Owners of 1:16 toy tractors want to turn them into radio-controlled working machines that drive over lawns and gravel, carry implements and tow trailers. They need a four-wheel-drive tractor chassis with a front and a rear implement lift, delivered as a running unit. The owner puts his own body, battery, receiver and speed controllers on it, which together weigh 1.5 kg. Every lead must therefore end in a plug. Owners also wire lights on implements and trailers, so both ends need sockets for them.

The chassis runs outdoors in dry weather, in sessions of up to an hour. It must keep its grip on rough ground and turn within a garden path's width of space. A lift must hold its load with the power off. Owners repair their machines themselves with hex keys, so wheels, motors and servos must come out without damage.

This is a premium product for a small circle of buyers. Looks and feel count for more than cost.

Existing implements hang on a 3 mm cross bar below and a 2 mm pin above.

| Target | Value |
|---|---|
| Yearly volume | 40 |
| Width, wheels straight ahead | at most 240 mm |
| Length, lifts in any position | at most 530 mm |
| Mass without the owner's equipment | at most 4.5 kg |
| Ground clearance under the frame | at least 25 mm |
| Turning circle, outside the tyres | at most 1.2 m |
| Step under one front wheel, all four wheels still on the ground | at least 30 mm |
| Speed on the level at 12 V | at least 1.3 km/h |
| Ramp climbed with both implements | 15 % |
| Rear lift | 1 kg at the hooks, raised at least 40 mm |
| Front lift | 0.8 kg at the hooks, raised at least 35 mm |
| Height range of the trailer hitch | at least 20 mm |
| Supply | 10.8 to 12 V |

---

**1. What the loads come to**

At the limits the machine weighs 4.5 + 1.5 + 1.8 = 7.8 kg, or 77 N. A 15 % ramp takes 11 N of that. With only the rear implement on, 301 mm behind the front axle, the rear axle carries about 3 + 1 × 301/224 = 4.34 kg, or 43 N. The front axle reaches the same with the front implement alone. I use 43 N per axle throughout, and let one wheel carry all of it on rough ground.

**2. Four motors instead of one**

One motor would need two differentials and a propeller shaft through the pivot of a moving axle. At 40 a year that means many small gear housings. Four 22 mm planetary gear motors, wired in parallel, let the wheels run at different speeds in a bend without a differential.

- Force: 4 × 0.29 Nm / 0.066 m = 17.6 N rated, against 11 N for the ramp. About 6 N is left for rolling losses.
- Speed: 65 rpm × π × 0.132 m = 27 m/min, or 1.6 km/h.

**3. Fitting two motors between the kingpins**

The kingpins are 152 mm apart and two motors take 125.4 mm. They lie back to back with 5.2 mm between them, which leaves 10.7 mm from each motor face to its kingpin. So the cardan joint is centred on the kingpin and its outer half nests inside the hub. The hub runs in two flanged 12 × 21 × 5 bearings. The joint floats by 0.2 mm on its drive needle and carries torque only. The tyre's centre is 4 mm outside the kingpin, which keeps steering effort low.

**4. Steering both axles**

The linkage gives about 19° at the inner wheel and 15° at the outer, a mean of 17°. Steering both axles puts the turning centre 112 / tan 17° = 366 mm from the middle. The outer kingpin then runs at 456 mm and the tyre's outside at about 490 mm, so the circle is about 1.0 m. Steering only the front at this lock gives about 1.7 m. To reach 1.2 m it would need a mean lock of 27°, all of it through the small cardan joints. A second servo is the better price.

Turning on the spot with the rear implement takes about 0.8 × 43 N × 20 mm = 0.7 Nm, if friction acts some 20 mm from each kingpin. The servo is rated at 0.45 Nm and stalls at 0.9 Nm, so it manages this briefly. Drivers should steer while rolling.

At stall the 14 mm horn pulls with 64 N. The front tie rod is cranked by 8 mm round its servo, so it may see 64 × 8 = 512 Nmm, or 193 MPa in 3 mm wire. That is close to the yield of soft 304, so the rods are hard-drawn.

**5. A front axle that swings**

Springs with 30 mm of travel would have to carry motors and steering at each wheel. A rigid frame would lift a wheel. Instead the front axle carrier swings on two 6 mm pins, one in each plate of a bridge over it. The housings' barrels meet the side rails at about 13°, which gives 160 × sin 13° = 36 mm between the wheels. The front servo sits in the carrier and swings with it, so swinging doesn't steer.

**6. A frame that is also ballast**

The backbone is a milled aluminium flat, 39 mm wide and 22 mm high, hollowed from below. Two 3 mm rails carry on under the front axle to a slotted block. The bridge closes the frame above.

The bridge is brass. A 1 kg rear implement takes about 3.4 N off the front axle. In brass the bridge weighs some 0.37 kg more than in aluminium, which puts most of that back, and the mass limit allows it.

**7. Lifts that hold without power**

A servo could turn the rear lift shaft, but it would draw current as long as it holds. Self-locking spindle actuators don't. Their makers must still confirm that they hold the loads below unpowered, on rough ground too.

- Rear: a 20 mm stroke turns a 16 mm crank from 55° to 132°, and the hooks rise 45 mm. The load is worst at the top, where the hooks move 2.83 times as fast as the spindle: 9.8 N × 2.83 = 28 N, against 60 N rated.
- Front: a 15 mm wide micro actuator lies in the nose. It pulls a 15 mm lever through 39°, and the hooks rise 59.2 × (sin 27° + sin 12°) = 39 mm. It needs 7.8 N × 59.2 / 15 = 31 N, against 40 N rated.

The lower links splay outward by 9.5°. Their holes are reamed askew so that they turn truly on their pivots. The top links are turnbuckles, kept where they are put by two O-rings each.

**8. Trailer hitch**

A slider with the towing jaw is pinned at any of four holes 8 mm apart.

**9. Making 40 a year**

- Frame, axle and lever parts: milled or turned from bar, with no tooling beyond simple jigs. Pocket corners keep cutter radii, and paired bores are finished in line.
- Side rails, cover plate, hook arms and lower links: laser cut from sheet, then drilled.
- Hubs, lift shafts, swing pins and steering eyes: free-cutting stainless steel. The kingpin sleeves and swing bushes are bronze, because they run on metal without seals.
- Bumper: one piece of laser-sintered PA12, as it joins tube, lamp carriers, sockets and top-link ears. Its screw and socket holes are 0.3 mm larger because they come out narrow.
- Tyres: natural rubber, compression moulded on a loose core, 160 a year. A bought foam ring in each carries the load, so there is no air to lose.
- Bought: motors, joints, bearings, servos, actuators, sockets, plugs and screws. Most frame screws are M3 and most link screws M2.

**10. Leads**

Each motor has its own lead, plug and resettable fuse, which holds 0.75 A and trips from 1.5 A. Servo and actuator leads end in plugs too. The leads leave at the middle of each axle through holes that pass their plugs. The front ones cross to the nose 24 mm above the swing axis, with slack. The rear ones run in a duct in the backbone's underside. All spare length lies coiled on the nose and the backbone.

**11. Assembly**

1. Build four axle ends: hub, joint, bearings, knuckle, motor and housing.
2. Screw the front pair to the carrier; clamp the rear pair in the slit block.
3. Screw the rear axle to the backbone. Pass the rear servo's plug through the left bracket before that bracket goes on.
4. Fit tie rods and drag links, and set the toe.
5. Add the rear bridge plate with the actuator, then lift, hitch and links.
6. Slide the front axle onto its rear pin, and the nose with the front plate onto the other.
7. Screw on the rails and the bridge top, then the wheels.

For service, six M2 screws free a wheel. With its wheel off, a front drive comes out after its four flange screws and its tie rod eye. A rear one does once wheel, cover post, hitch slider, housing screw and tie rod eye are off and the pinch screws loose. For the front servo, take off bridge top, drag link screw and horn; for the rear one cover plate, push rod, horn and left bracket. The front axle comes out once bridge top, rails and nose are off.

**12. Check against the brief**

- Volume: met; the tyre mould is the only large tool.
- Width: met, 160 + 55 = 215 mm of 240. At full lock the tyres reach about 243 mm.
- Length: met, about 475 mm of 530 with both lifts level.
- Mass: met, about 4 kg of 4.5.
- Ground clearance: met, 66 − 36 = 30 mm against 25. The tyres sink by an estimated 1.3 mm.
- Turning circle: met by geometry, about 1.0 m of 1.2. Full lock at full swing is to be tested.
- Step: met, 36 mm against 30.
- Speed: met, 1.6 km/h against 1.3, and about 1.5 km/h at 10.8 V.
- Ramp: met on firm ground, 17.6 N against 11 N. Grass is to be tested.
- Rear lift: met, 45 mm against 40, and 28 N of 60 N. An implement that hangs far behind the hooks may need an estimated 45 N.
- Front lift: met at the hooks, 39 mm against 35, but only 9 N is left for friction and overhang. To be tested at 10.8 V; if it stalls, the actuator must be stronger.
- Hitch: met, 24 mm against 20.
- Implements: met, the 3 mm bar fits hook slots of 3.5 and 4 mm, the 2 mm pin eyes of 2.2 mm.
- Supply: met; the motors and actuators are 12 V units, about a tenth slower at 10.8 V, and the servos take 5 V from the owner's controller.
- Sessions of an hour: not shown yet; the motors' heat in their housings must be measured.

Still open: the joints have no boots, so mud gets in; they need some. The wheels have no brake; the controller can only slow them by shorting the motors, so the machine may creep on a slope. It needs a parking brake, unless the buyer agrees to chocks. The lifts don't float; an implement can only ride up in their open hooks. The light sockets at both ends have no leads, so the owner wires them. I must ask the buyer whether these last two will do.

design.py (build123d, millimetres) builds the pieces and their assembly, and ends with product, the parts list, where each made piece names the folder of its shop programs. Its other words: bodies: what moves as one, the first standing still; joins: how the copies of a body hold; joints: a tree, each at 0 in the pose drawn; stops: copies that meet at the end of a range; loops: pins that close a linkage; rolls: how it runs on the floor; cables: drawn only; order: each copy with the way it comes from, and how far; show: about six seconds of the product at work; along: threaded on before the wire is fixed; yearly: how many are made in a year; spec: the ratings, loads, sizes and flows of such a product; drives: what moves each axis; tools: tool points with their payload. Part 1 of 3:

FILE: design.py
"""Model tractor chassis, 1:16: four driven and steered wheels, a swinging front axle, front and rear lifts.

The nose points to -y and the tractor's left side to +x. Frame pieces take the centre of the nearer axle as their datum.
"""
import math
from functools import cache

from build123d import *


# ---- Chassis
WHEELBASE, TRACK, AXLE_Z = 224, 160, 66
FRAME_HALF, BLOCK_HALF = 19.5, 15                    # half widths of the frame and of both axle centres
BELLY_Z, RAIL_TOP, BACKBONE_TOP = -36, -22, -14      # 30 of ground clearance
SWING = 13.3                                         # the front housings' barrels meet the side rails

# ---- Wheels
TYRE_R, TYRE_HALF, CROWN_DROP = 66, 27.5, 2.8
LUGS, LUG_NOSE, LUG_END, LUG_HALF, LUG_DRAFT = 20, -2.4, 24.3, 2.4, 0.26
LUG_SWEEP, LUG_CURVE = 0.98, 0.0062                  # degrees for each mm, and for each mm squared, across the tread
LUG_ROOTS, LUG_TAPER = (60, 60, 59.6, 58.8, 57.2, 54.6, 51), 2.4
TREAD = [(24.9, 38.2), (26.9, 43), (TYRE_HALF, 48), (26, 53.6), (22.8, 57.8), (17.5, 59.9), (9, 61.1)]
TREAD_R, LINER_R = 61.5, 59.3
LINER = [(22.9, 39.7), (24.7, 43.7), (25.3, 48), (24, 52.6), (21.5, 56), (17, 57.8), (8.8, 58.9)]  # an even wall of 2.2
BEAD_W, BEAD_TOP = 2.5, 38
INSERT_W = 40                                        # a foam ring in each tyre
RIM_HALF, BEAD_HALF, LIP_R, BEAD_R, RIM_BORE_R, DISH_R = 24.5, 23, 36.7, 35.3, 34, 32
DISH_STEP, DISC_IN, DISC_OUT = 18.5, 7.5, 10
NAVE_IN, NAVE_OUT, NAVE_R, NAVE_BORE_R, PILOT_R = 16, 18, 15.5, 13.2, 4
WHEEL_BOLTS, WHEEL_BOLT_R = 6, 8.5

# ---- Axle ends, measured outward from the kingpin
KINGPIN_X = 76
WHEEL_OFFSET = TRACK / 2 - KINGPIN_X
HOUSING_R, SPIGOT_R, SPIGOT_L, MOTOR_BORE_R = 17, 15, 10, 11.5
FLANGE_HALF, FLANGE_BOLT = 18, 14.5
MOTOR_FACE, MOTOR_L, MOTOR_R, MOTOR_PILOT_R, MOTOR_BOLT_R = -10.7, 62.7, 11, 7, 9
FORK_ROOT, FORK_IN, FORK_OUT, FORK_TIP_R, FORK_HALF = -8, 8.5, 14, 4, 7.5
YOKE_R, YOKE_L, YOKE_HUB, YOKE_SCREW, HUB_PIN = 4, 9, 3.5, -6.5, 6.5
NEEDLE_D, NEEDLE_L, NEEDLE_HOLE = 2, 11.8, 2.05
YOKE_FLOAT = 0.2                                     # the cardan joint floats on its drive pin, so that it carries torque only
BEARING_IN, BEARING_OUT, BEARING_W, BEARING_LIP = 4.4, 17.4, 5, 1.1                 # F6801, 12 x 21 x 5, ball rows 8 apart
JOURNAL_R, SEAT_R, BOSS_R, HUB_FLANGE_R = 6, 10.5, 12.5, 11
RING_GROOVE_R, RING_R, RING_T = 5.7, 7, 1                                           # snap ring SW 12
KINGPIN_PILOT, KINGPIN_FLANGE_R, KINGPIN_FLANGE_T, KINGPIN_PLAY = 1.5, 4, 0.8, 0.05
KNUCKLE_TOP, KNUCKLE_WEB, KNUCKLE_HALF, KINGPIN_D, ARM_UNDER = 20.5, 10.5, 7, 5, 17.3
HUB_FACE, SEAT_D = WHEEL_OFFSET + NAVE_IN, 2 * SEAT_R - 0.01  # the seat is bored to tolerance class M6
RADIAL_SCREW_X = 10.5

# ---- Steering
PLAY = 0.1
EYE_R, EYE_T, EYE_HOLE = 2.8, 3, 2.2
SLEEVE_D, SLEEVE_BORE = 3.2, 2.1                     # a pivot's screw tightens on a sleeve in the eye
SLEEVE_FLANGE_R, SLEEVE_FLANGE_T = 2.3, 0.4
ROD_EYE_L, ROD_EYE_R, ROD_EYE_FLAT, ROD_IN_EYE = 11.5, 2.25, 4.5, 4
EYE_BOLT_L, EYE_BOLT_THREAD, ROD_EYE_THREAD, TIE_THREAD = 13.5, 10.2, 5, 7
TIE_Y, ACKERMANN, TIE_D = 13.5, 10, 3                # the tie rods are of hard bright-drawn wire
TIE_Z, TIE_PIN_X = KNUCKLE_TOP + PLAY + EYE_T / 2, KINGPIN_X - ACKERMANN
TIE_HALF = TIE_PIN_X - ROD_EYE_L + ROD_IN_EYE
CRANK_X, CRANK_DEPTH, CRANK_ANGLE, CRANK_BEND_R = 35, 8, 32, 6
CLAMP_X, CLAMP_HALF, CLAMP_BACK, CLAMP_TOP = 41, 3.5, 5.5, 5.4
DRAG_Z = TIE_Z + CLAMP_TOP + PLAY + EYE_T / 2
SERVO_L, SERVO_W, SERVO_UNDER, SERVO_OVER, SERVO_LUG, SERVO_LUG_T = 40, 20, 26.5, 9.5, 54, 2.5  # standard servo
SERVO_HOLES, SERVO_SHAFT, SERVO_LEAD_Z, SERVO_SEAMS = (48, 10), 10, -22, (-21, -1.5)
SPLINE_R, SPLINE_TEETH, SPLINE_TOP, HORN_WEB = 2.95, 24, 14, 1.2
HORN_R, HORN_UNDER, HORN_TOP, STEER = 14, 11, 13.5, 16
FRONT_SERVO_Y, FRONT_SEAT = TIE_Y + HORN_R + SERVO_SHAFT, DRAG_Z + EYE_T / 2 + PLAY - HORN_UNDER
POCKET_FLOOR = FRONT_SEAT - SERVO_UNDER - 1.2
REAR_SERVO_Y, REAR_SEAT = -TIE_Y - HORN_R, DRAG_Z - EYE_T / 2 - PLAY - HORN_TOP

# ---- Bridge, front axle carrier and frame
FRONT_PLATE, REAR_PLATE, BRIDGE = (-28.5, -20.5), (65, 72.5), (44.5, 52.5)
RECESS_X, RECESS_Y, RECESS_Z = -4.5, 67.5, 21
BRIDGE_SCREWS = [(-15, -24.5), (15, -24.5), (-15, 68.5)]
CARRIER = (FRONT_PLATE[1] + 1, REAR_PLATE[0] - 1)
SWING_PIN_D, SWING_PIN_L, SWING_SEAT, BUSH_D, BUSH_L, BUSH_LIP = 6, 8.5, 2.5, 8, 5.5, 0.8
CARRIER_LEAD_Y, PLATE_LEAD_Z, TAIL_LEAD_Y = -7, 24, -9
GROMMET_D, PLATE_GROMMET_D, GROMMET_L = 9, 11, 4     # each passes the plugs of its leads
LEAD_WAY_HALF, LEAD_SLOT_Y, LEAD_GROOVE_Y, LEAD_GROOVE_Z = 2.6, 9.5, 0, 16.2  # the front servo's lead is laid in from above
RAIL_T, RAIL_END, RAIL_RELIEF, TONGUE_Y, SLOTTED_END = 3, REAR_PLATE[0] - 0.5, 0.3, 42, -8
RAIL_SCREWS = [(-24.5, -31.5), (-13, -31.5), (47, -29), (59, -29)]
FRONT_FOOT_X, REAR_FOOT_X = 5.5, 11
CHANNEL, BACKBONE_LEAD_Y, DUCT_TOP, LEAD_SLEEVE_L = (80, 180), 172, BELLY_Z + 7, 15
NOSE_FRONT, NOSE_STEP, NOSE_TOP, NOSE_NECK, NOSE_BOTTOM = -97.5, -49.5, 16, 2, -22
NOSE_SLOT_HALF, NOSE_SLOT_TOP, NOSE_LUG_X, NOSE_LEAD_Y = 7.75, 8, 11.75, -39
NOSE_SCREW = (12.5, 9)

# ---- Bumper
TUBE_Y, TUBE_Z, TUBE_R, TUBE_HALF = -112, -6, 6, 64
CHEEK_X, CHEEK_SINK, BUMPER_SCREW_Y, BUMPER_SCREW_Z = 26.5, 2, (-73, -82.5, -92), -10.5
SINTERED = 0.3                                       # holes come out of the powder narrower by up to this
BOX_X, BOX_Y, BOX_Z = (39, 82), (-104, -79), (-15.5, 0)
LAMP = [(74.5, -0.5), (84.5, -1.5), (88, 17), (78.5, 18)]
LAMP_Y, LAMP_HOLES = (-117.5, -110), [(82.4, 12.8), (80.2, 3.4)]
COUPLER_X, COUPLER_PITCH, COUPLER_Y, COUPLER_Z = 14, 4.9, (-114.5, -107), 4
FRONT_TOP_PIN, FRONT_TOP_ANGLE, FRONT_TOP_GAP, EAR_X = (-121.3, 18), 116, 4.5, 5.5

# ---- Front lift, measured along and across its arms
FRONT_PIVOT, FRONT_RISE = (-104, -27), 27
SHAFT_D, SHAFT_FLAT = 5, 2
SIDE_X, SIDE_END, SIDE_HALF, SIDE_REBATE = (21, 29), 20, 6.5, 13.5
ARM_X, PLATE_T, ARM_BOLTS = 25, 3, [(16.8, -4), (16.8, 4)]
CROSS_TUBE_AT, CROSS_TUBE_D, CROSS_TUBE_HALF = 9.8, 6, 30
FRONT_HOOK, HOOK_SLOT, HOOK_FLARE = (59.2, 2), 3.5, 0.5  # for implement pins of 3
LEVER_L, LEVER_HALF, LEVER_SLOT, DOWEL_SEAT = 15, 4, 7, 2.98
MICRO_CLOSED, FRONT_STROKE, MICRO_SINK, MICRO_THREAD = 42, 10, 5.5, 4  # the whole stroke lowers the arms by 39 degrees

# ---- Rear axle centre and hitch
BLOCK_Y, BLOCK_BOTTOM, BLOCK_TOP, LEDGE_TOP, BOSS_TOP = (-17, 22), -26, 21, 18, 24
POST_Y, FOOT_END, POST_TOP, COVER_FRONT = (-7, 0), 12.5, 35.5, -28.5
FOOT_SCREW, COVER_SCREW = (11, 8.5), (10, -3.5)
TAIL_SCREWS = [(x, y) for x in (-10.5, 10.5) for y in (-10.5, 10.5)]
SLIT, PINCH_SCREW = (5, 6.2), (4.5, -21.5)           # two screws across the slit clamp both housings
BRACKET_X, BRACKET_POST_X, BRACKET_Z, BRACKET_SCREW = 31.5, (20.4, 27.5), (-22, -2), (6, -18.5)
BRACKET_SLOT_X, BRACKET_SLOT_H, BRACKET_SLOT_R = (25.6, 29.8), 9, 1.6
PLUG_WINDOW, PLUG_WINDOW_R = 16, 2.1                 # room behind the servo for its plug to turn into the bracket's slot
HITCH_Y, HITCH_Z, LADDER_Y, LADDER_X, LADDER_TOP = 26, (-28, 45.5), 34, 11.5, 14
LADDER_PIN_Y, LADDER_FIRST, LADDER_PITCH, LADDER_HOLES = 30.5, -16.5, 8, 4
LADDER_HALF = 14.7                                   # the ladder stands back from the plate's edges, to leave its pin's clip hole free
SLIDER_PIN_D, SLIDER_PIN_L = 3, 32                   # clevis pin ISO 2341 B
CLIP_WIRE, CLIP_HOLE, CLIP_TO_TIP = 0.7, 1, 1.6      # spring clips of the slider's pin and the towing pin
HITCH_SCREW, HITCH_LOW_SCREW = (8, 12.5), -17.5
SOCKETS = [(x, z) for x in (9, -9) for z in (38, 29.4)]
REAR_TOP_PIN, REAR_TOP_ANGLE, REAR_TOP_GAP = (32, 19.5), 85, 8
RING_BORE, RING_CORD = 3, 1.5                        # an O-ring on each side of its eye brakes a top link
SLIDER_Z, JAW_BACK, JAW_HALF, JAW_Z, JAW_L = (-28, -14), 37, 7.5, (-28, -13), 19
JAW_PIN_AT, JAW_WALL, JAW_LIP, JAW_SCREW_Z = 12, 6.5, 2.5, -22.5
JAW_SCREW_L, JAW_THREAD = 10, 3.6                    # the jaw's blind holes end short of its throat

# ---- Rear lift
LIFT_SHAFT, LIFT_ARM_L, LIFT_ARM_ANGLE, LIFT_X = (17, 18.5), 26, -46, 24
ARM_HUB_R, ARM_SCREW_X, BELL_L, BELL_ANGLE = 5, 18.8, 16, 55
LINK_PIVOT, LINK_ROOT_X, LINK_ANGLE, LINK_PIN, REAR_HOOK = (17, -21), 17.7, -21, 40.5, (61, 1)
REAR_HOOK_SLOT, LINK_BORE = 4, 4.5                   # the slot takes a pin of 3 askew, as the links splay
FORK_W, FORK_CROSS, FORK_SLOT, LINK_SHIFT = 6.6, 10.5, 4.6, 0.45
CLEVIS_L, CLEVIS_FORK, CLEVIS_W, CLEVIS_SLOT, CLEVIS_GAP = 23, 12.5, 8.4, 10.3, 5.2
ACTUATOR_X, ACTUATOR_Z, ACTUATOR_PIN_Y, ACTUATOR_L = -13.5, 15.5, 82, 97
ACTUATOR_CASE, ACTUATOR_CAP, ACTUATOR_LUG, ACTUATOR_SEAM = (4.5, 41), (64, 70), 4.5, 34
REAR_STROKE = 20                                     # from one limit switch to the other
DRIVE_PIN_UP, TIP_HALF, TIP_HEIGHT, DRIVE_FACE = 11.5, 3, 7, 5.5
BRACKET_SCREW_Z = (ACTUATOR_Z, 2)
PUSH_X, PUSH_R, PUSH_GAP = -19.3, 2.25, 4.5          # the head of the crank pin passes beside cover post and hitch plate
TOP_SLEEVE_L, HANDLE_OUT = 27, (4.8, 2.8)            # from each top link's axis to the head of its handle screw
FREE_GAP = 6
LOCK_NUT_AF, LOCK_NUT_T = 4, 1.5

# ---- Screws: pitch, clearance hole, head diameter and key
PITCH, CLEAR, HEAD, KEY = {2: 0.4, 2.5: 0.45, 3: 0.5}, {2: 2.2, 2.5: 2.7, 3: 3.2}, {2: 3.8, 2.5: 4.5, 3: 5.5}, {2: 1.5, 2.5: 2, 3: 2.5}
COUNTERSINK, WASHER_T = {2: 4.6, 3: 6.8}, 0.5
SINK, LEAD, SEAM = 3.1, 0.3, 0.3                     # counterbore of an M3 head; lead-in chamfer; seam of a case

XP, YP, ZP = Vector(1, 0, 0), Vector(0, 1, 0), Vector(0, 0, 1)
SIDES, CUT, UPRIGHT = (1, -1), Mode.SUBTRACT, (Align.CENTER, Align.CENTER, Align.MIN)


def polar(length, angle, start=(0, 0)):
    return start[0] + length * math.cos(math.radians(angle)), start[1] + length * math.sin(math.radians(angle))


def heading(a, b):
    return math.degrees(math.atan2(b[1] - a[1], b[0] - a[0]))


def both(half):
    return -half, half


# ---- Places worked out from the sizes; lift points are (y, z) from their axle
LINK_SPLAY = heading((0, LINK_ROOT_X), (LINK_PIN, LIFT_X + LINK_SHIFT))
LINK_PIN_AT = math.hypot(LINK_PIN, LIFT_X + LINK_SHIFT - LINK_ROOT_X)
ARM_TIP, LINK_EYE = polar(LIFT_ARM_L, LIFT_ARM_ANGLE, LIFT_SHAFT), polar(LINK_PIN, LINK_ANGLE, LINK_PIVOT)
LIFT_ROD_L, LIFT_ROD_ANGLE = math.dist(ARM_TIP, LINK_EYE), heading(ARM_TIP, LINK_EYE)
BELL_PIN, DRIVE_PIN = polar(BELL_L, BELL_ANGLE, LIFT_SHAFT), (ACTUATOR_PIN_Y + ACTUATOR_L - WHEELBASE, ACTUATOR_Z + DRIVE_PIN_UP)
PUSH_L, PUSH_ANGLE = math.dist(DRIVE_PIN, BELL_PIN), heading(DRIVE_PIN, BELL_PIN)
PUSH_SLEEVE_L = round(PUSH_L - 2 * PUSH_GAP)
LEVER_PIN = polar(LEVER_L, 90 - FRONT_RISE, FRONT_PIVOT)
MICRO_PIN = (LEVER_PIN[0] + MICRO_CLOSED, LEVER_PIN[1])
MICRO_BASE = math.dist(FRONT_PIVOT, MICRO_PIN)
LEVER_OPEN = math.degrees(math.acos((LEVER_L**2 + MICRO_BASE**2 - (MICRO_CLOSED + FRONT_STROKE) ** 2) / (2 * LEVER_L * MICRO_BASE)))
LEVER_LOWERED = polar(LEVER_L, heading(FRONT_PIVOT, MICRO_PIN) + LEVER_OPEN, FRONT_PIVOT)
SHOULDER = BLOCK_HALF - KINGPIN_X
MOTOR_BOLTS = [polar(MOTOR_BOLT_R, 45 + 90 * k) for k in range(4)]
WHEEL_BOLT_PLACES = [polar(WHEEL_BOLT_R, 360 * k / WHEEL_BOLTS) for k in range(WHEEL_BOLTS)]
FLANGE_BOLTS = [(a * FLANGE_BOLT, b * FLANGE_BOLT) for a in SIDES for b in SIDES]
SERVO_BOLTS = [(a * SERVO_HOLES[0] / 2, b * SERVO_HOLES[1] / 2) for a in SIDES for b in SIDES]
COUPLERS = [COUPLER_X + k * COUPLER_PITCH for k in range(4)]


# ---- Sketches and features
def outline(*corners):
    """A polygon of (u, v) corners; a third number rounds that corner."""
    with BuildSketch() as sketch:
        Polygon(*[c[:2] for c in corners], align=None)
        for u, v, radius in (c for c in corners if len(c) > 2):
            fillet(sketch.vertices().sort_by_distance((u, v, 0))[0], radius)
    return sketch.sketch


def lobes(*circles, blend=0):
    """The first (u, v, radius) circle joined to each of the others by tangents; blend rounds the crotches."""
    (*a, ra), crotches = circles[0], []
    with BuildSketch() as sketch:
        for *b, rb in circles[1:]:
            way, lean = heading(a, b), math.degrees(math.acos((ra - rb) / math.dist(a, b)))
            right, left = way - lean, way + lean
            with BuildLine():
                Line(polar(ra, right, a), polar(rb, right, b))
                ThreePointArc(polar(rb, right, b), polar(rb, way, b), polar(rb, left, b))
                Line(polar(rb, left, b), polar(ra, left, a))
                ThreePointArc(polar(ra, left, a), polar(ra, way + 180, a), polar(ra, right, a))
            make_face()
        if blend:
            crotches = corners_of(sketch.sketch_local)
        if crotches:
            fillet(crotches, blend)
    return sketch.sketch


def corners_of(sketch):
    """The vertices at which two edges of a sketch don't run into each other smoothly."""
    edges = sketch.face().outer_wire().edges()
    ways = lambda v: [e.tangent_at(t) for e in edges for t in (0, 1) if (e.position_at(t) - Vector(v)).length < 1e-4]
    return [v for v in sketch.vertices() if len(w := ways(v)) == 2 and abs(w[0].dot(w[1])) < 0.999]


def rounded_box(u, v, radius):
    return outline((u[0], v[0], radius), (u[1], v[0], radius), (u[1], v[1], radius), (u[0], v[1], radius))


def prism(sketch, axis, span, mode=Mode.ADD):
    """Extrudes a (y, z) sketch along x, an (x, z) sketch along y or an (x, y) sketch along z."""
    plane, way = {"x": (Plane.YZ, XP), "y": (Plane.XZ, YP), "z": (Plane.XY, ZP)}[axis]
    extrude(sketch.moved(Location(way * min(span)) * plane.location), max(span) - min(span), dir=way, mode=mode)


def slab(x, y, z, mode=Mode.ADD):
    with Locations((sum(x) / 2, sum(y) / 2, sum(z) / 2)):
        Box(*(abs(b - a) for a, b in (x, y, z)), mode=mode)


def post(at, way, d, length, mode=Mode.ADD):
    with Locations(Plane(at, z_dir=way)):
        Cylinder(d / 2, length, align=UPRIGHT, mode=mode)


def hole(at, way, d, depth, lead=0):
    post(at, way, d, depth, CUT)
    if lead:
        with Locations(Plane(at, z_dir=way)):
            Cone(d / 2 + lead, d / 2, lead, align=UPRIGHT, mode=CUT)


def tapped(at, way, m, depth, blind=True):
    hole(at, way, m, depth)
    if blind:
        hole(at, way, m - PITCH[m], depth + 2 * PITCH[m])


def counterbored(at, way, depth, sink=SINK):
    hole(at, way, CLEAR[3], depth)
    hole(at, way, 6, sink)


def countersunk(at, way, m, depth):
    hole(at, way, CLEAR[m], depth, lead=(COUNTERSINK[m] - CLEAR[m]) / 2)


def turned(profile):
    """The section through (x, r) corners, to be revolved about the x axis; a third number is the radius of the arc that leads to that corner."""
    with BuildSketch() as sketch:
        with BuildLine():
            for a, b in zip(profile, [*profile[1:], profile[0]]):
                if len(b) > 2:
                    RadiusArc(a[:2], b[:2], b[2])
                else:
                    Line(a[:2], b)
        make_face()
    return sketch.sketch


def spin(profile, mode=Mode.ADD):
    revolve(turned(profile), Axis.X, mode=mode)


def pin_profile(x0, x1, r, bore=0):
    """A chamfered pin or sleeve."""
    c = min(LEAD, (r - bore) / 3)
    return [(x0, bore), (x0, r - c), (x0 + c, r), (x1 - c, r), (x1, r - c), (x1, bore)]


def flanged_profile(x0, x1, x2, r, flange_r, bore):
    """A sleeve with a lead-in at x0 and a flange from x1 to x2."""
    return [*pin_profile(x0, x1, r, bore)[:3], (x1, r), (x1, flange_r), (x2, flange_r), (x2, bore)]


# ---- Wheel
def lug(side):
    """One curved tread bar, from the crown to the shoulder on that side."""
    sections = []
    for k, root in enumerate(LUG_ROOTS):
        x = LUG_NOSE + (LUG_END - LUG_NOSE) * k / (len(LUG_ROOTS) - 1)
        top, half = TYRE_R - 0.03 - CROWN_DROP * (x / 26) ** 2, LUG_HALF * (1 if k else 0.8)
        foot, wide = half + LUG_DRAFT * (top - root), x + LUG_TAPER * (x / LUG_END) ** 4 - 0.8 * (k == 0)
        bar = Wire.make_polygon([(side * wide, -foot, -root), (side * wide, foot, -root), (side * x, half, -top), (side * x, -half, -top)])
        sections.append(bar.rotate(Axis.X, LUG_CURVE * x * x - LUG_SWEEP * x))
    return Solid.make_loft(sections)


def carcass_section(inside=False):
    """The section of the carcass, or of the air chamber in it, down to the bead."""
    points, crown, bead = (LINER, LINER_R, [(BEAD_HALF - BEAD_W, r) for r in (BEAD_TOP, BEAD_R)]) if inside else (TREAD, TREAD_R, [(BEAD_HALF, LIP_R + 0.2), (BEAD_HALF, BEAD_R)])
    with BuildSketch() as sketch:
        with BuildLine():
            Spline([*[(-x, r) for x, r in points], (0, crown), *points[::-1]])
            side = [points[0], *bead]
            Polyline(*side, *[(-x, r) for x, r in side[::-1]])
        make_face()
    return sketch.sketch


def make_tyre(hollow=True):
    bars = [bar.rotate(Axis.X, (k + shift) * 360 / LUGS) for bar, shift in ((lug(1), 0), (lug(-1), 0.5)) for k in range(LUGS)]
    with BuildPart() as part:
        revolve(carcass_section(), Axis.X)
        add(bars)
        if hollow:
            revolve(carcass_section(inside=True), Axis.X, mode=CUT)
    return part.part


RIM_OUTSIDE = [(-RIM_HALF, LIP_R - LEAD), (-RIM_HALF + LEAD, LIP_R), (-BEAD_HALF, LIP_R), (-BEAD_HALF, BEAD_R),
               (BEAD_HALF, BEAD_R), (BEAD_HALF, LIP_R), (RIM_HALF - LEAD, LIP_R), (RIM_HALF, LIP_R - LEAD)]
RIM_DISH = [(RIM_HALF, RIM_BORE_R + LEAD), (RIM_HALF - LEAD, RIM_BORE_R), (DISH_STEP, RIM_BORE_R), (DISH_STEP, DISH_R)]
RIM_WELL = [(NAVE_IN, NAVE_BORE_R), (DISC_IN + 0.5, NAVE_BORE_R), (DISC_IN, NAVE_BORE_R + 0.5), (DISC_IN, RIM_BORE_R),
            (-RIM_HALF + LEAD, RIM_BORE_R), (-RIM_HALF, RIM_BORE_R + LEAD)]


def make_rim():
    nave = [(DISC_OUT, DISH_R), (DISC_OUT, NAVE_R), (NAVE_OUT, NAVE_R), (NAVE_OUT, PILOT_R), (NAVE_IN, PILOT_R)]
    with BuildPart() as part:
        spin(RIM_OUTSIDE + RIM_DISH + nave + RIM_WELL)
        for y, z in WHEEL_BOLT_PLACES:
            countersunk((NAVE_OUT, y, z), -XP, 2, NAVE_OUT - NAVE_IN)
    return part.part


RING_GROOVE = (BEARING_IN - RING_T - PLAY, BEARING_IN)
HUB_START, HUB_END, HUB_BORE = RING_GROOVE[0] - 1, WHEEL_OFFSET + NAVE_OUT, 2 * (YOKE_R + YOKE_FLOAT)
HUB_BORE_L, HUB_R = YOKE_L - HUB_START + 0.5, JOURNAL_R - 0.01  # the hub slips through both bearings by hand
HUB_JOURNAL = [(HUB_START, HUB_R - LEAD), (HUB_START + LEAD, HUB_R), (BEARING_OUT, HUB_R),
               (BEARING_OUT, JOURNAL_R + 1), (BEARING_OUT + 0.4, JOURNAL_R + 1), (BEARING_OUT + 0.4, HUB_FLANGE_R)]
HUB_PILOT = [(HUB_FACE, HUB_FLANGE_R), (HUB_FACE, PILOT_R - 0.02), (HUB_END - LEAD, PILOT_R - 0.02), (HUB_END, PILOT_R - LEAD)]


def make_hub():
    with BuildPart() as part:
        spin([(HUB_START, 0), *HUB_JOURNAL, *HUB_PILOT, (HUB_END, 0)])
        hole((HUB_START, 0, 0), XP, HUB_BORE, HUB_BORE_L, LEAD)
        spin([(x, r) for x, radii in zip(RING_GROOVE, ((RING_GROOVE_R, RING_R), (RING_R, RING_GROOVE_R))) for r in radii], CUT)
        hole((HUB_PIN, -JOURNAL_R - 1, 0), YP, NEEDLE_HOLE, 2 * JOURNAL_R + 2)  # the inner bearing covers both ends of the drive pin
        for y, z in WHEEL_BOLT_PLACES:
            tapped((HUB_FACE, y, z), -XP, 2, HUB_FACE - BEARING_OUT, blind=False)
    return part.part


# ---- Axle ends
def make_knuckle(hand=1):
    inner, outer, lug_under = BEARING_IN + BEARING_LIP, BEARING_OUT - BEARING_LIP, FORK_OUT + 2 * PLAY
    with BuildSketch() as web:
        Circle(BOSS_R)
        Rectangle(2 * KNUCKLE_HALF, 2 * KNUCKLE_TOP)
        fillet([v for v in web.vertices() if 1 < abs(v.Y) < BOSS_R], 3)
    with BuildSketch() as cheek:
        add(lobes((0, 0, KINGPIN_D), (inner + 2, 0, KNUCKLE_HALF + 0.2)))
        with Locations((inner + 10, 0)):
            Rectangle(20, 20, mode=CUT)
    with BuildPart() as part:
        prism(web.sketch, "x", (inner, KNUCKLE_WEB))
        post((inner, 0, 0), XP, 2 * BOSS_R, outer - inner)
        for s in SIDES:
            prism(cheek.sketch, "z", (s * lug_under, s * KNUCKLE_TOP))
        prism(lobes((0, 0, 3.6), (-ACKERMANN, hand * TIE_Y, EYE_R)), "z", (ARM_UNDER, KNUCKLE_TOP))
        hole((inner, 0, 0), XP, SEAT_D, outer - inner, LEAD)
        hole((outer, 0, 0), -XP, SEAT_D, 1, LEAD)
        for s in SIDES:
            hole((0, 0, s * KNUCKLE_TOP), -s * ZP, KINGPIN_D, KNUCKLE_TOP, LEAD)
        tapped((-ACKERMANN, hand * TIE_Y, KNUCKLE_TOP), -ZP, 2, KNUCKLE_TOP - ARM_UNDER, blind=False)
    return part.part


def make_mirrored_knuckle():
    return make_knuckle(-1)


# A kingpin is piloted in the housing's tongue; the knuckle lies between the two flanges, and the upper one carries the weight
KINGPIN_SEAT = FORK_OUT - KINGPIN_PILOT
KINGPIN_SHANK = KNUCKLE_TOP + KINGPIN_PLAY - KINGPIN_SEAT
KINGPIN_L = KINGPIN_SHANK + KINGPIN_FLANGE_T
KINGPIN = flanged_profile(0, KINGPIN_SHANK, KINGPIN_L, KINGPIN_D / 2 - 0.02, KINGPIN_FLANGE_R, CLEAR[3] / 2)


def make_kingpin():
    with BuildPart() as part:
        spin(KINGPIN)
    return part.part


SPIGOT_START, FLANGE_END, FLANGE_CORNER = SHOULDER - SPIGOT_L, FRAME_HALF - KINGPIN_X, 3
SPIGOT = [(SPIGOT_START, SPIGOT_R - 0.5), (SPIGOT_START + 0.5, SPIGOT_R - 0.02), (SHOULDER, SPIGOT_R - 0.02)]
MOTOR_ROOM = [(SPIGOT_START, MOTOR_BORE_R + 0.5), (SPIGOT_START + 0.5, MOTOR_BORE_R), (MOTOR_FACE, MOTOR_BORE_R),
              (MOTOR_FACE, MOTOR_PILOT_R + 0.03), (FORK_ROOT, MOTOR_PILOT_R + 0.03)]


def make_housing(flanged):
    with BuildSketch() as tongue:
        add(lobes((FORK_ROOT - 3, 0, FORK_HALF), (0, 0, FORK_TIP_R)))
        with Locations((FORK_ROOT - 10, 0)):
            Rectangle(20, 4 * FORK_HALF)
        fillet([v for v in tongue.vertices() if abs(v.X - FORK_ROOT) < 0.01 and abs(v.Y) < FORK_HALF + 1], 2.1)
        with Locations((FORK_ROOT - 10, 0)):
            Rectangle(20, 4 * FORK_HALF, mode=CUT)
    with BuildSketch() as flange:
        RectangleRounded(2 * FLANGE_HALF, 2 * FLANGE_HALF, FLANGE_CORNER)
        Circle(SPIGOT_R + 1, mode=CUT)
    with BuildPart() as part:
        spin([*SPIGOT, (SHOULDER, HOUSING_R), (FORK_ROOT, HOUSING_R), *MOTOR_ROOM[::-1]])
        for s in SIDES:
            prism(tongue.sketch, "z", (s * FORK_IN, s * FORK_OUT))
            hole((0, 0, s * FORK_OUT), -s * ZP, KINGPIN_D, KINGPIN_PILOT)
        tapped((0, 0, FORK_OUT), -ZP, 3, 2 * FORK_OUT, blind=False)
        for y, z in MOTOR_BOLTS:
            hole((FORK_ROOT, y, z), -XP, CLEAR[2], FORK_ROOT - MOTOR_FACE)
        if flanged:
            prism(flange.sketch, "x", (SHOULDER, FLANGE_END))
            for y, z in FLANGE_BOLTS:
                hole((FLANGE_END, y, z), -XP, CLEAR[2.5], FLANGE_END - SHOULDER)
        else:
            tapped((RADIAL_SCREW_X - KINGPIN_X, 0, SPIGOT_R), -ZP, 3, SPIGOT_R - MOTOR_BORE_R + 1, blind=False)
    return part.part


def make_front_housing():
    return make_housing(True)


def make_rear_housing():
    return make_housing(False)


def axle_bore():
    """One bore seats both housings; the motors' backs lie between them."""
    mouth = [(BLOCK_HALF - 0.4, SPIGOT_R), (BLOCK_HALF, SPIGOT_R + 0.4), (BLOCK_HALF, 0)]
    spin([*[(-x, r) for x, r in mouth[::-1]], *mouth], CUT)


LEAD_SLOT_Z = FRONT_SEAT + SERVO_LEAD_Z - 2


def make_axle_carrier():
    servo = (FRONT_SERVO_Y - SERVO_L / 2 - 0.3, FRONT_SERVO_Y + SERVO_L / 2 + 0.3)
    pad = FRONT_SERVO_Y - SERVO_LUG / 2 - 1
    with BuildPart() as part:
        slab(both(BLOCK_HALF), CARRIER, both(FLANGE_HALF))
        slab(both(BLOCK_HALF), (pad, CARRIER[1]), (FLANGE_HALF, FRONT_SEAT))
        prism(rounded_box((servo[0] + 2, servo[1]), (-8, 30), 4), "x", both(BLOCK_HALF), CUT)
        prism(rounded_box(both(BLOCK_HALF - 2.5), servo, 3.2), "z", (POCKET_FLOOR, FRONT_SEAT), CUT)
        for y, z in ((LEAD_SLOT_Y, LEAD_SLOT_Z), (LEAD_GROOVE_Y, LEAD_GROOVE_Z)):
            prism(rounded_box(both(LEAD_WAY_HALF), (y, FRONT_SERVO_Y), LEAD_WAY_HALF - 0.05), "z", (z, FRONT_SEAT), CUT)
        axle_bore()
        for s in SIDES:
            for y, z in FLANGE_BOLTS:
                tapped((s * BLOCK_HALF, y, z), -s * XP, 2.5, 6.3)
        for u, v in SERVO_BOLTS:
            tapped((v, FRONT_SERVO_Y + u, FRONT_SEAT), -ZP, 2.5, 6.4)
        for y, s in zip(CARRIER, SIDES):
            hole((0, y, 0), s * YP, BUSH_D, (CARRIER[1] - CARRIER[0]) / 2, LEAD)  # right through, so that one reamer lines up both seats
        hole((0, CARRIER_LEAD_Y, FLANGE_HALF), -ZP, GROMMET_D, 12, LEAD)
    return part.part


def make_rear_block():
    y0, y1 = BLOCK_Y
    steps = outline((y0, BLOCK_BOTTOM), (y1, BLOCK_BOTTOM), (y1, BOSS_TOP), (FOOT_END + PLAY, BOSS_TOP), (FOOT_END + PLAY, BLOCK_TOP),
                    (POST_Y[0], BLOCK_TOP), (POST_Y[0], LEDGE_TOP), (y0, LEDGE_TOP))
    with BuildPart() as part:
        prism(steps, "x", both(BLOCK_HALF))
        axle_bore()
        hole((0, TAIL_LEAD_Y, BLOCK_BOTTOM), ZP, GROMMET_D, 21, LEAD)
        hole((BLOCK_HALF, *LIFT_SHAFT), -XP, SHAFT_D, 2 * BLOCK_HALF, LEAD)
        for s in SIDES:
            tapped((s * BLOCK_HALF, *LINK_PIVOT), -s * XP, 3, 6.2)
            tapped((s * FOOT_SCREW[0], FOOT_SCREW[1], BLOCK_TOP), -ZP, 3, 5.8)
            tapped((s * HITCH_SCREW[0], y1, HITCH_SCREW[1]), -YP, 2.5, 6.8)
            counterbored((s * RADIAL_SCREW_X, 0, BLOCK_TOP), -ZP, 8)  # this screw clocks the housing
            hole((s * PINCH_SCREW[0], y1, PINCH_SCREW[1]), -YP, 6, SINK)
            hole((s * PINCH_SCREW[0], y1, PINCH_SCREW[1]), -YP, 3.5, y1 - SLIT[1])
            tapped((s * PINCH_SCREW[0], SLIT[0], PINCH_SCREW[1]), -YP, 3, 7)
        slab(both(BLOCK_HALF), SLIT, (BLOCK_BOTTOM, 0), CUT)
        tapped((0, y1, HITCH_LOW_SCREW), -YP, 3, 6.8)
        for x, y in TAIL_SCREWS:
            tapped((x, y, BLOCK_BOTTOM), ZP, 3, 6)
    return part.part


SWING_PIN = pin_profile(0, SWING_PIN_L, (SWING_PIN_D - 0.07) / 2)  # its bush closes by 0.03 when it is pressed in
SWING_BUSH = [(-BUSH_LIP, SWING_PIN_D / 2), (-BUSH_LIP, 5.5), (0, 5.5), (0, BUSH_D / 2 + 0.015), (BUSH_L - 0.5, BUSH_D / 2 + 0.015),
              (BUSH_L, BUSH_D / 2 - 0.2), (BUSH_L, SWING_PIN_D / 2)]


def make_swing_pin():
    with BuildPart() as part:
        spin(SWING_PIN)
        tapped((0, 0, 0), XP, 3, SWING_PIN_L, blind=False)
    return part.part


def make_swing_bush():
    with BuildPart() as part:
        spin(SWING_BUSH)
    return part.part


# ---- Steering
def make_rear_tie_rod():
    with BuildPart() as part:
        post((-TIE_HALF, 0, 0), XP, TIE_D, 2 * TIE_HALF)
    return part.part


CRANK_IN_X = CRANK_X - CRANK_DEPTH / math.tan(math.radians(CRANK_ANGLE))


def make_front_tie_rod():
    half = [(CRANK_IN_X, -CRANK_DEPTH), (CRANK_X, 0), (TIE_HALF, 0)]
    with BuildPart() as part:
        with BuildLine() as path:
            FilletPolyline(*[(-x, y) for x, y in half[::-1]], *half, radius=CRANK_BEND_R)
        with BuildSketch(Plane.YZ.offset(-TIE_HALF)):
            Circle(TIE_D / 2)
        sweep(path=path.wire())
    return part.part


def eye(flat_to, d):
    """Flattens the ball at the origin on both sides, and drills it."""
    for s in SIDES:
        slab((-EYE_R, flat_to), both(EYE_R), (s * EYE_T / 2, s * EYE_R), CUT)
    hole((0, 0, EYE_T / 2), -ZP, d, EYE_T)


def ball_onto(r):
    return [(-EYE_R, 0), (0, EYE_R, EYE_R), (math.sqrt(EYE_R**2 - r**2), r, EYE_R)]


ROD_EYE = [*ball_onto(ROD_EYE_R), (ROD_EYE_L - LEAD, ROD_EYE_R), (ROD_EYE_L, ROD_EYE_R - LEAD), (ROD_EYE_L, 0)]
EYE_BOLT = [*ball_onto(1.5), (EYE_BOLT_L - 0.4, 1.5), (EYE_BOLT_L, 1.1), (EYE_BOLT_L, 0)]


def make_rod_eye():
    with BuildPart() as part:
        spin(ROD_EYE)
        eye(ROD_EYE_FLAT, SLEEVE_D)
        tapped((ROD_EYE_L, 0, 0), -XP, 3, ROD_EYE_THREAD)
    return part.part


def make_eye_bolt(d=EYE_HOLE):
    with BuildPart() as part:
        spin(EYE_BOLT)
        eye(EYE_R, d)
    return part.part


def make_plated_eye_bolt():
    return make_eye_bolt(SLEEVE_D)


def make_left_hand_eye_bolt():
    return make_eye_bolt(SLEEVE_D)


EYE_TOP, SLEEVE_R = EYE_T / 2 + PLAY, SLEEVE_D / 2 - 0.03
SLEEVE_TOP = EYE_TOP + SLEEVE_FLANGE_T
PIVOT_SLEEVE = flanged_profile(-EYE_TOP, EYE_TOP, SLEEVE_TOP, SLEEVE_R, SLEEVE_FLANGE_R, SLEEVE_BORE / 2)
LONG_SLEEVE = pin_profile(*both(CLEVIS_GAP / 2), SLEEVE_R, SLEEVE_BORE / 2)


def make_pivot_sleeve():
    with BuildPart() as part:
        spin(PIVOT_SLEEVE)
    return part.part


def make_long_sleeve():
    """Spans a lift rod's clevis, or the two ears of a top link."""
    with BuildPart() as part:
        spin(LONG_SLEEVE)
    return part.part


def make_tie_rod_clamp():
    with BuildPart() as part:
        slab(both(CLAMP_HALF), (-CLAMP_BACK, CLAMP_HALF), (-CLAMP_HALF, CLAMP_TOP))
        hole((CLAMP_HALF, 0, 0), -XP, TIE_D + 0.1, 2 * CLAMP_HALF)
        tapped((0, 0, CLAMP_TOP), -ZP, 2, CLAMP_TOP, blind=False)
        tapped((0, -CLAMP_BACK, 0), YP, 3, CLAMP_BACK, blind=False)
    return part.part


PLUG_WINDOW_END = sum(BRACKET_SLOT_X) / 2


def make_servo_bracket():
    (x0, x1), (z0, z1), lead = BRACKET_POST_X, BRACKET_Z, REAR_SEAT + SERVO_LEAD_Z
    shape = outline((FRAME_HALF, z0), (BRACKET_X, z0), (BRACKET_X, z1), (x1, z1), (x1, REAR_SEAT), (x0, REAR_SEAT),
                    (x0, BACKBONE_TOP), (FRAME_HALF, BACKBONE_TOP))
    way = (lead - BRACKET_SLOT_H / 2, lead + BRACKET_SLOT_H / 2)
    with BuildPart() as part:
        prism(shape, "y", both(SERVO_W / 2))
        prism(rounded_box(BRACKET_SLOT_X, way, BRACKET_SLOT_R), "y", both(SERVO_W / 2), CUT)
        prism(rounded_box(both(PLUG_WINDOW / 2), way, PLUG_WINDOW_R), "x", (x0, PLUG_WINDOW_END), CUT)
        for s in SIDES:
            counterbored((BRACKET_X, s * BRACKET_SCREW[0], BRACKET_SCREW[1]), -XP, BRACKET_X - FRAME_HALF, 2)
            tapped((SERVO_HOLES[0] / 2, s * SERVO_HOLES[1] / 2, REAR_SEAT), -ZP, 2.5, 6.4)
    return part.part


def make_cover_post():
    y0, y1 = POST_Y
    with BuildPart() as part:
        prism(outline((y0, BLOCK_TOP), (FOOT_END, BLOCK_TOP), (FOOT_END, BOSS_TOP), (y1, BOSS_TOP), (y1, POST_TOP), (y0, POST_TOP)), "x", both(BLOCK_HALF))
        for s in SIDES:
            hole((s * FOOT_SCREW[0], FOOT_SCREW[1], BOSS_TOP), -ZP, CLEAR[3], BOSS_TOP - BLOCK_TOP)
            tapped((s * COVER_SCREW[0], COVER_SCREW[1], POST_TOP), -ZP, 2, 5.8)
    return part.part


def make_cover_plate():
    with BuildPart() as part:
        slab(both(BLOCK_HALF), (COVER_FRONT, POST_Y[1]), (0, PLATE_T))
        for s in SIDES:
            countersunk((s * COVER_SCREW[0], COVER_SCREW[1], PLATE_T), -ZP, 2, PLATE_T)
    return part.part


# ---- Frame
def recess(z):
    prism(rounded_box((RECESS_X, FRAME_HALF + 10), (RECESS_Y, REAR_PLATE[1] + 10), 3.2), "z", z, CUT)


def make_bridge_top():
    with BuildPart() as part:
        slab(both(FRAME_HALF), (FRONT_PLATE[0], REAR_PLATE[1]), BRIDGE)
        recess(BRIDGE)
        for x, y in BRIDGE_SCREWS:
            counterbored((x, y, BRIDGE[1]), -ZP, BRIDGE[1] - BRIDGE[0])
    return part.part


def make_bridge_front():
    y0, y1 = FRONT_PLATE
    with BuildPart() as part:
        slab(both(FRAME_HALF), FRONT_PLATE, (RAIL_TOP, BRIDGE[0]))
        counterbored((0, y0, 0), YP, y1 - y0)
        hole((0, y1, 0), -YP, SWING_PIN_D, SWING_SEAT, LEAD)
        hole((0, y1, PLATE_LEAD_Z), -YP, PLATE_GROMMET_D, y1 - y0, LEAD)
        for s in SIDES:
            counterbored((s * NOSE_SCREW[0], y1, NOSE_SCREW[1]), -YP, y1 - y0)
            tapped((s * FRONT_FOOT_X, (y0 + y1) / 2, RAIL_TOP), ZP, 3, 6)
        for x, y in BRIDGE_SCREWS[:2]:
            tapped((x, y, BRIDGE[0]), -ZP, 3, 6)
    return part.part


def make_bridge_rear():
    y0, y1 = REAR_PLATE
    with BuildPart() as part:
        slab(both(FRAME_HALF), REAR_PLATE, (BACKBONE_TOP, BRIDGE[0]))
        recess((RECESS_Z, BRIDGE[0]))
        hole((0, y0, 0), YP, CLEAR[3], y1 - y0)
        hole((0, y0, 0), YP, SWING_PIN_D, SWING_SEAT, LEAD)
        for z in BRACKET_SCREW_Z:
            counterbored((ACTUATOR_X, y0, z), YP, y1 - y0, 3.5)
        for s in SIDES:
            tapped((s * REAR_FOOT_X, (y0 + y1) / 2, BACKBONE_TOP), ZP, 3, 6)
        tapped((*BRIDGE_SCREWS[2], BRIDGE[0]), -ZP, 3, 6)
    return part.part


RAIL_X, FOOT_GRIP = FRAME_HALF - RAIL_T, 11          # FOOT_GRIP: the metal under the heads of the screws that hold the bridge


def make_side_rail():
    with BuildPart() as part:
        slab((FRONT_PLATE[0], RAIL_END), (BELLY_Z, RAIL_TOP), (0, RAIL_T))
        slab((FRONT_PLATE[0], CARRIER[0]), (RAIL_TOP - RAIL_RELIEF, RAIL_TOP), (0, RAIL_T), CUT)  # the bridge stands on the slotted block, not on a cut edge
        for y, z in RAIL_SCREWS:
            countersunk((y, z, RAIL_T), -ZP, 3, RAIL_T)
    return part.part


def make_mirrored_side_rail():
    with BuildPart() as part:
        add(make_side_rail())
        mirror(about=Plane.YZ, mode=Mode.REPLACE)
    return part.part


def make_slotted_block():
    with BuildPart() as part:
        slab(both(RAIL_X), (FRONT_PLATE[0], SLOTTED_END), (BELLY_Z, RAIL_TOP))
        slab(both(RAIL_X), (FRONT_PLATE[1], SLOTTED_END), (RAIL_TOP - 2, RAIL_TOP), CUT)
        for s in SIDES:
            slab((s * 11, s * 13), (FRONT_PLATE[0], SLOTTED_END), (RAIL_TOP - 6, RAIL_TOP), CUT)
            slab((s * (RAIL_X - 1.5), s * RAIL_X), (FRONT_PLATE[0], SLOTTED_END), (RAIL_TOP - 5, RAIL_TOP), CUT)
            counterbored((s * FRONT_FOOT_X, sum(FRONT_PLATE) / 2, BELLY_Z), ZP, RAIL_TOP - BELLY_Z, RAIL_TOP - BELLY_Z - FOOT_GRIP)
            for y, z in RAIL_SCREWS[:2]:
                tapped((s * RAIL_X, y, z), -s * XP, 3, 5.8)
    return part.part


def make_backbone():
    step, end = WHEELBASE + BLOCK_Y[0], WHEELBASE + BLOCK_Y[1]
    with BuildPart() as part:
        slab(both(FRAME_HALF), (REAR_PLATE[0], step), (BELLY_Z, BACKBONE_TOP))
        slab(both(RAIL_X), (TONGUE_Y, REAR_PLATE[0]), (BELLY_Z, RAIL_TOP - 2))
        slab(both(BLOCK_HALF), (step, end), (BELLY_Z, BLOCK_BOTTOM))
        prism(rounded_box(both(FRAME_HALF - 5), CHANNEL, 5.5), "z", (BELLY_Z, BACKBONE_TOP - 5), CUT)
        prism(rounded_box(both(5), (CHANNEL[1] - 12, WHEELBASE + TAIL_LEAD_Y + 5.5), 4.5), "z", (BELLY_Z, DUCT_TOP), CUT)
        hole((0, WHEELBASE + TAIL_LEAD_Y, BLOCK_BOTTOM), -ZP, GROMMET_D, 4)
        hole((0, BACKBONE_LEAD_Y, BACKBONE_TOP), -ZP, GROMMET_D, 6, LEAD)
        for x, y in TAIL_SCREWS:
            counterbored((x, WHEELBASE + y, BELLY_Z), ZP, BLOCK_BOTTOM - BELLY_Z)
        for s in SIDES:
            counterbored((s * REAR_FOOT_X, sum(REAR_PLATE) / 2, BELLY_Z), ZP, BACKBONE_TOP - BELLY_Z, BACKBONE_TOP - BELLY_Z - FOOT_GRIP)
            for y, z in RAIL_SCREWS[2:]:
                tapped((s * RAIL_X, y, z), -s * XP, 3, 5.8)
            for t in SIDES:
                tapped((s * FRAME_HALF, WHEELBASE + REAR_SERVO_Y + t * BRACKET_SCREW[0], BRACKET_SCREW[1]), -s * XP, 3, 6.8)
    return part.part


def make_nose():
    (py, pz), back = FRONT_PIVOT, FRONT_PLATE[0]
    top = [(NOSE_FRONT, NOSE_TOP), (back, NOSE_TOP), (back, NOSE_NECK), (NOSE_STEP, NOSE_NECK, 5.5), (NOSE_STEP, NOSE_BOTTOM)]
    lugs = outline(*top, (py + 18, NOSE_BOTTOM, 5.5), (py + 4, pz - 4.5, 5), (py - 4.5, pz - 4.5, 4.4), (py - 4.5, pz + 4.5, 4.4), (NOSE_FRONT, NOSE_BOTTOM + 6, 5.5))
    with BuildPart() as part:
        prism(outline(*top, (NOSE_FRONT, NOSE_BOTTOM)), "x", both(FRAME_HALF))
        prism(lugs, "x", both(NOSE_LUG_X))
        prism(rounded_box(both(NOSE_SLOT_HALF), (py - 20, back - 4), 5.5), "z", (pz - 10, NOSE_SLOT_TOP), CUT)
        hole((NOSE_LUG_X, py, pz), -XP, SHAFT_D, 2 * NOSE_LUG_X, LEAD)
        hole((-FRAME_HALF, *MICRO_PIN), XP, 6, MICRO_SINK)  # the actuator's pivot screw
        hole((-FRAME_HALF, *MICRO_PIN), XP, 3.5, FRAME_HALF)  # wide enough for the tap to pass
        tapped((NOSE_SLOT_HALF, *MICRO_PIN), XP, 3, MICRO_THREAD)
        hole((0, NOSE_LEAD_Y, NOSE_TOP), -ZP, 7, NOSE_TOP - NOSE_SLOT_TOP, LEAD)
        for s in SIDES:
            tapped((s * NOSE_SCREW[0], back, NOSE_SCREW[1]), -YP, 3, 8)
            for y in BUMPER_SCREW_Y:
                tapped((s * FRAME_HALF, y, BUMPER_SCREW_Z), -s * XP, 3, 6)
    return part.part

def make_bumper():
    (x0, x1), (y0, y1), (z0, z1), (ty, tz) = BOX_X, BOX_Y, BOX_Z, FRONT_TOP_PIN
    cheek = outline((TUBE_Y, TUBE_Z + 2), (-68, TUBE_Z + 2), (-68, -16, 2), (-100, -16), (TUBE_Y, TUBE_Z - 4))
    ear = lobes((TUBE_Y - 4.5, 6, 5.5), (ty, tz, 3.2))
    with BuildPart() as part:
        post((0, TUBE_Y, TUBE_Z), XP, 2 * TUBE_R, TUBE_HALF)
        prism(cheek, "x", (FRAME_HALF, CHEEK_X))
        slab((CHEEK_X - 3.5, CHEEK_X - 2.9), (COUPLER_Y[1] + 2, -68), (TUBE_Z + 1.6, TUBE_Z + 2), CUT)
        slab((x0 + 3, TUBE_HALF - 6), (TUBE_Y - 3, TUBE_Y + 3), (TUBE_Z - TUBE_R - 1.2, TUBE_Z))  # strap under the tube
        post((ARM_X - 0.8, TUBE_Y - 0.6, TUBE_Z - 1.4), XP, 2 * TUBE_R + 1, 1.6)
        # End flange with its lashing eye
        prism(lobes((TUBE_Y, TUBE_Z, TUBE_R + 1.5), (TUBE_Y - 10, TUBE_Z, 4)), "x", (TUBE_HALF - 6, TUBE_HALF - 3.5))
        hole((TUBE_HALF, TUBE_Y - 10, TUBE_Z), -XP, 3.6, 7)
        # Tool box under its lid, hollow from below
        prism(outline((y0 + 0.6, z1 - 1), (y1 - 0.6, z1 - 1), (y1 - 0.6, z0 + 6), (y1 - 7, z0), (y0 + 0.6, z0)), "x", (x0 + 0.6, x1 - 0.6))
        prism(outline((x1, z1 - 2), (x1 - 6, z0 - 1), (x1 + 1, z0 - 1)), "y", BOX_Y, CUT)
        slab(BOX_X, BOX_Y, (z1 - 1.6, z1))
        slab((x0 + 2.6, x1 - 8), (y0 + 2.6, y1 - 2.6), (z0, z1 - 2), CUT)
        for y in BUMPER_SCREW_Y[1:]:
            slab(BOX_X, (y - 3, y + 3), (z0, BUMPER_SCREW_Z + 3), CUT)  # way for screw and driver
        slab((x0 + 3, TUBE_HALF - 7), (TUBE_Y, y0 + 1), (TUBE_Z - 5, TUBE_Z))
        # Lamp carrier on two stays
        prism(outline(*[(x, z, 2) for x, z in LAMP]), "y", LAMP_Y)
        prism(offset(outline(*[(x, z, 2) for x, z in LAMP]), 0.6, mode=Mode.PRIVATE), "y", (LAMP_Y[1] - 0.2, LAMP_Y[1] + 1.2))
        for z in (TUBE_Z + 6.5, TUBE_Z - 6.8):
            post((TUBE_HALF - 4, TUBE_Y - 1, z), XP, 4.4, 4.4)
        post((TUBE_HALF, TUBE_Y - 1, TUBE_Z + 6.9), XP, 2.4, 13)
        with BuildLine(Plane.XZ.offset(1 - TUBE_Y)) as stay:
            FilletPolyline((TUBE_HALF, TUBE_Z - 6.8), (80.5, TUBE_Z - 6.8), (82.8, 1), radius=7)
        with BuildSketch(Plane((TUBE_HALF, TUBE_Y - 1, TUBE_Z - 6.8), z_dir=XP)):
            Circle(1.3)
        sweep(path=stay.wire())
        for x, z in LAMP_HOLES:
            hole((x, LAMP_Y[0], z), YP, 5, 6)
        hole((TUBE_HALF + 1, TUBE_Y, TUBE_Z), -XP, 8.4, 12)
        # Top link ear
        prism(ear, "x", (CLEVIS_GAP / 2, EAR_X))
        hole((EAR_X, ty, tz), -XP, CLEAR[2] + SINTERED, EAR_X)
        for y in BUMPER_SCREW_Y:
            hole((CHEEK_X, y, BUMPER_SCREW_Z), -XP, CLEAR[3] + SINTERED, CHEEK_X - FRAME_HALF)
            hole((CHEEK_X, y, BUMPER_SCREW_Z), -XP, 6 + SINTERED, CHEEK_SINK)
        mirror(about=Plane.YZ)
        # Front towing jaw
        slab(both(7.5), (TUBE_Y - 6.5, TUBE_Y + 3), (TUBE_Z, 5.5))
        for half, tip, z in ((6.8, -126, (0.2, 2)), (9, -127.5, (-6.5, -4.5))):
            prism(outline((-half, TUBE_Y), (-half, tip + 4, 2), (-half + 4, tip, 2), (half - 4, tip, 2), (half, tip + 4, 2), (half, TUBE_Y)), "z", z)
        hole((0, -123, 2), -ZP, 2.6, 9)
        prism(lobes((*LEVER_LOWERED, 4.6), (LEVER_LOWERED[0] + 6, LEVER_LOWERED[1], 4.6)), "x", both(LEVER_HALF + 0.8), CUT)
        # Coupler block
        prism(rounded_box((COUPLERS[0] - 3.2, COUPLERS[-1] + 3.2), (TUBE_Z + 2, COUPLER_Z + 3.5), 1), "y", COUPLER_Y)
        for x in COUPLERS:
            hole((x, COUPLER_Y[0], COUPLER_Z), YP, 3 + SINTERED, COUPLER_Y[1] - COUPLER_Y[0])
    return part.part


# ---- Front lift: y along the arms, z across them
FRONT_SHAFT, REAR_SHAFT = (pin_profile(-half, half, SHAFT_D / 2 - 0.02) for half in (SIDE_X[1], LIFT_X + PLATE_T / 2))


def shaft(profile, flats):
    with BuildPart() as part:
        spin(profile)
        for x in flats:
            slab((x - 2.25, x + 2.25), both(SHAFT_D), (SHAFT_FLAT, SHAFT_D), CUT)
    return part.part


def make_front_lift_shaft():
    return shaft(FRONT_SHAFT, (-ARM_X, 0, ARM_X))


def make_side_piece():
    """Its hook arm and clamp plate lie in a rebate. It is tapped right through, so that turned over it serves the other side."""
    half = (SIDE_X[1] - SIDE_X[0]) / 2
    shape = outline((-5, -5, 4.9), (3, -5, 6), (CROSS_TUBE_AT + 2, -SIDE_HALF, 6), (SIDE_END, -SIDE_HALF), (SIDE_END, SIDE_HALF),
                    (CROSS_TUBE_AT + 2, SIDE_HALF, 6), (3, 5, 6), (-5, 5, 4.9))
    with BuildPart() as part:
        prism(shape, "x", both(half))
        slab((-half, PLATE_T / 2), (SIDE_REBATE, SIDE_END), both(SIDE_HALF), CUT)
        hole((half, 0, 0), -XP, SHAFT_D, 2 * half, LEAD)
        hole((half, CROSS_TUBE_AT, 0), -XP, CROSS_TUBE_D + 0.1, 2 * half, LEAD)
        for y, z in ARM_BOLTS:
            hole((half, y, z), -XP, CLEAR[2], 2 * half)
        tapped((0, 0, 5), -ZP, 3, 10, blind=False)
    return part.part


def hook(at, depth, slot):
    """The corners of an open catch hook around an implement pin at that place; its mouth flares."""
    (u, v), r = at, slot / 2
    return [(u + r + 3, v - depth, 5), (u + r + 3, v + 4.3, 0.8), (u + r + HOOK_FLARE, v + 4.3, 0.8), (u + r, v + 1), (u + r, v - r, r - 0.05), (u - r, v - r, r - 0.05),
            (u - r, v + 1), (u - r - HOOK_FLARE, v + 5.3, 0.8), (u - r - 3.1, v + 5.3, 0.8), (u - r - 3.9, v + 3)]


HOOK_ARM_HOLE, ARM_ROOT, CLAMP_PLATE_T = (48, 1), SIDE_REBATE + 0.4, ARM_X - PLATE_T / 2 - SIDE_X[0]


def make_clamp_plate():
    with BuildPart() as part:
        slab((ARM_ROOT, SIDE_END), both(SIDE_HALF), (0, CLAMP_PLATE_T))
        for u, v in ARM_BOLTS:
            hole((u, v, 0), ZP, CLEAR[2], CLAMP_PLATE_T)
    return part.part


def make_hook_arm():
    with BuildPart() as part:
        prism(outline((ARM_ROOT, SIDE_HALF), (ARM_ROOT, -SIDE_HALF), (32, -SIDE_HALF, 12), (48, -3.4, 12), *hook(FRONT_HOOK, 5.9, HOOK_SLOT)), "z", (0, PLATE_T))
        for u, v in ARM_BOLTS:
            hole((u, v, 0), ZP, CLEAR[2], PLATE_T)
        hole((*HOOK_ARM_HOLE, 0), ZP, CLEAR[2], PLATE_T)
    return part.part


CROSS_TUBE = pin_profile(-CROSS_TUBE_HALF, CROSS_TUBE_HALF, CROSS_TUBE_D / 2, 2)
SPACER_L = SIDE_X[0] - NOSE_LUG_X - PLAY
SPACER = pin_profile(0, SPACER_L, 3.5, 2.55)


def make_cross_tube():
    with BuildPart() as part:
        spin(CROSS_TUBE)
    return part.part


def make_spacer():
    with BuildPart() as part:
        spin(SPACER)
    return part.part


def make_lift_lever():
    with BuildPart() as part:
        prism(lobes((0, 0, 5), (0, -LEVER_L, 3.2)), "x", both(LEVER_HALF))
        slab(both(1.6), both(6), (-LEVER_L - 4, -LEVER_SLOT), CUT)
        hole((LEVER_HALF, 0, 0), -XP, SHAFT_D, 2 * LEVER_HALF, LEAD)
        hole((LEVER_HALF, 0, -LEVER_L), -XP, DOWEL_SEAT, 2 * LEVER_HALF)
        tapped((0, 0, 5), -ZP, 3, 5, blind=False)
    return part.part


TOP_SLEEVE = [(0, 0), (0, 2.1), (9, 2.8), (TOP_SLEEVE_L - 9, 2.8), (TOP_SLEEVE_L, 2.1), (TOP_SLEEVE_L, 0)]
PUSH_SLEEVE, SLEEVE_THREAD = pin_profile(0, PUSH_SLEEVE_L, PUSH_R), EYE_BOLT_THREAD


def sleeve(profile, handle):
    length = profile[-1][0]
    with BuildPart() as part:
        spin(profile)
        tapped((0, 0, 0), XP, 3, SLEEVE_THREAD)
        tapped((length, 0, 0), -XP, 3, SLEEVE_THREAD)
        if handle:
            tapped((length / 2, 3, 0), -YP, 2, 6, blind=False)
    return part.part


def make_top_link():
    """A turnbuckle: the thread at x = 0 is left-handed, so that each turn of the handle gives 1 of length."""
    return sleeve(TOP_SLEEVE, True)


def make_push_rod():
    return sleeve(PUSH_SLEEVE, False)


# ---- Rear lift: y along each arm or rod
def make_rear_lift_shaft():
    return shaft(REAR_SHAFT, both(ARM_SCREW_X))
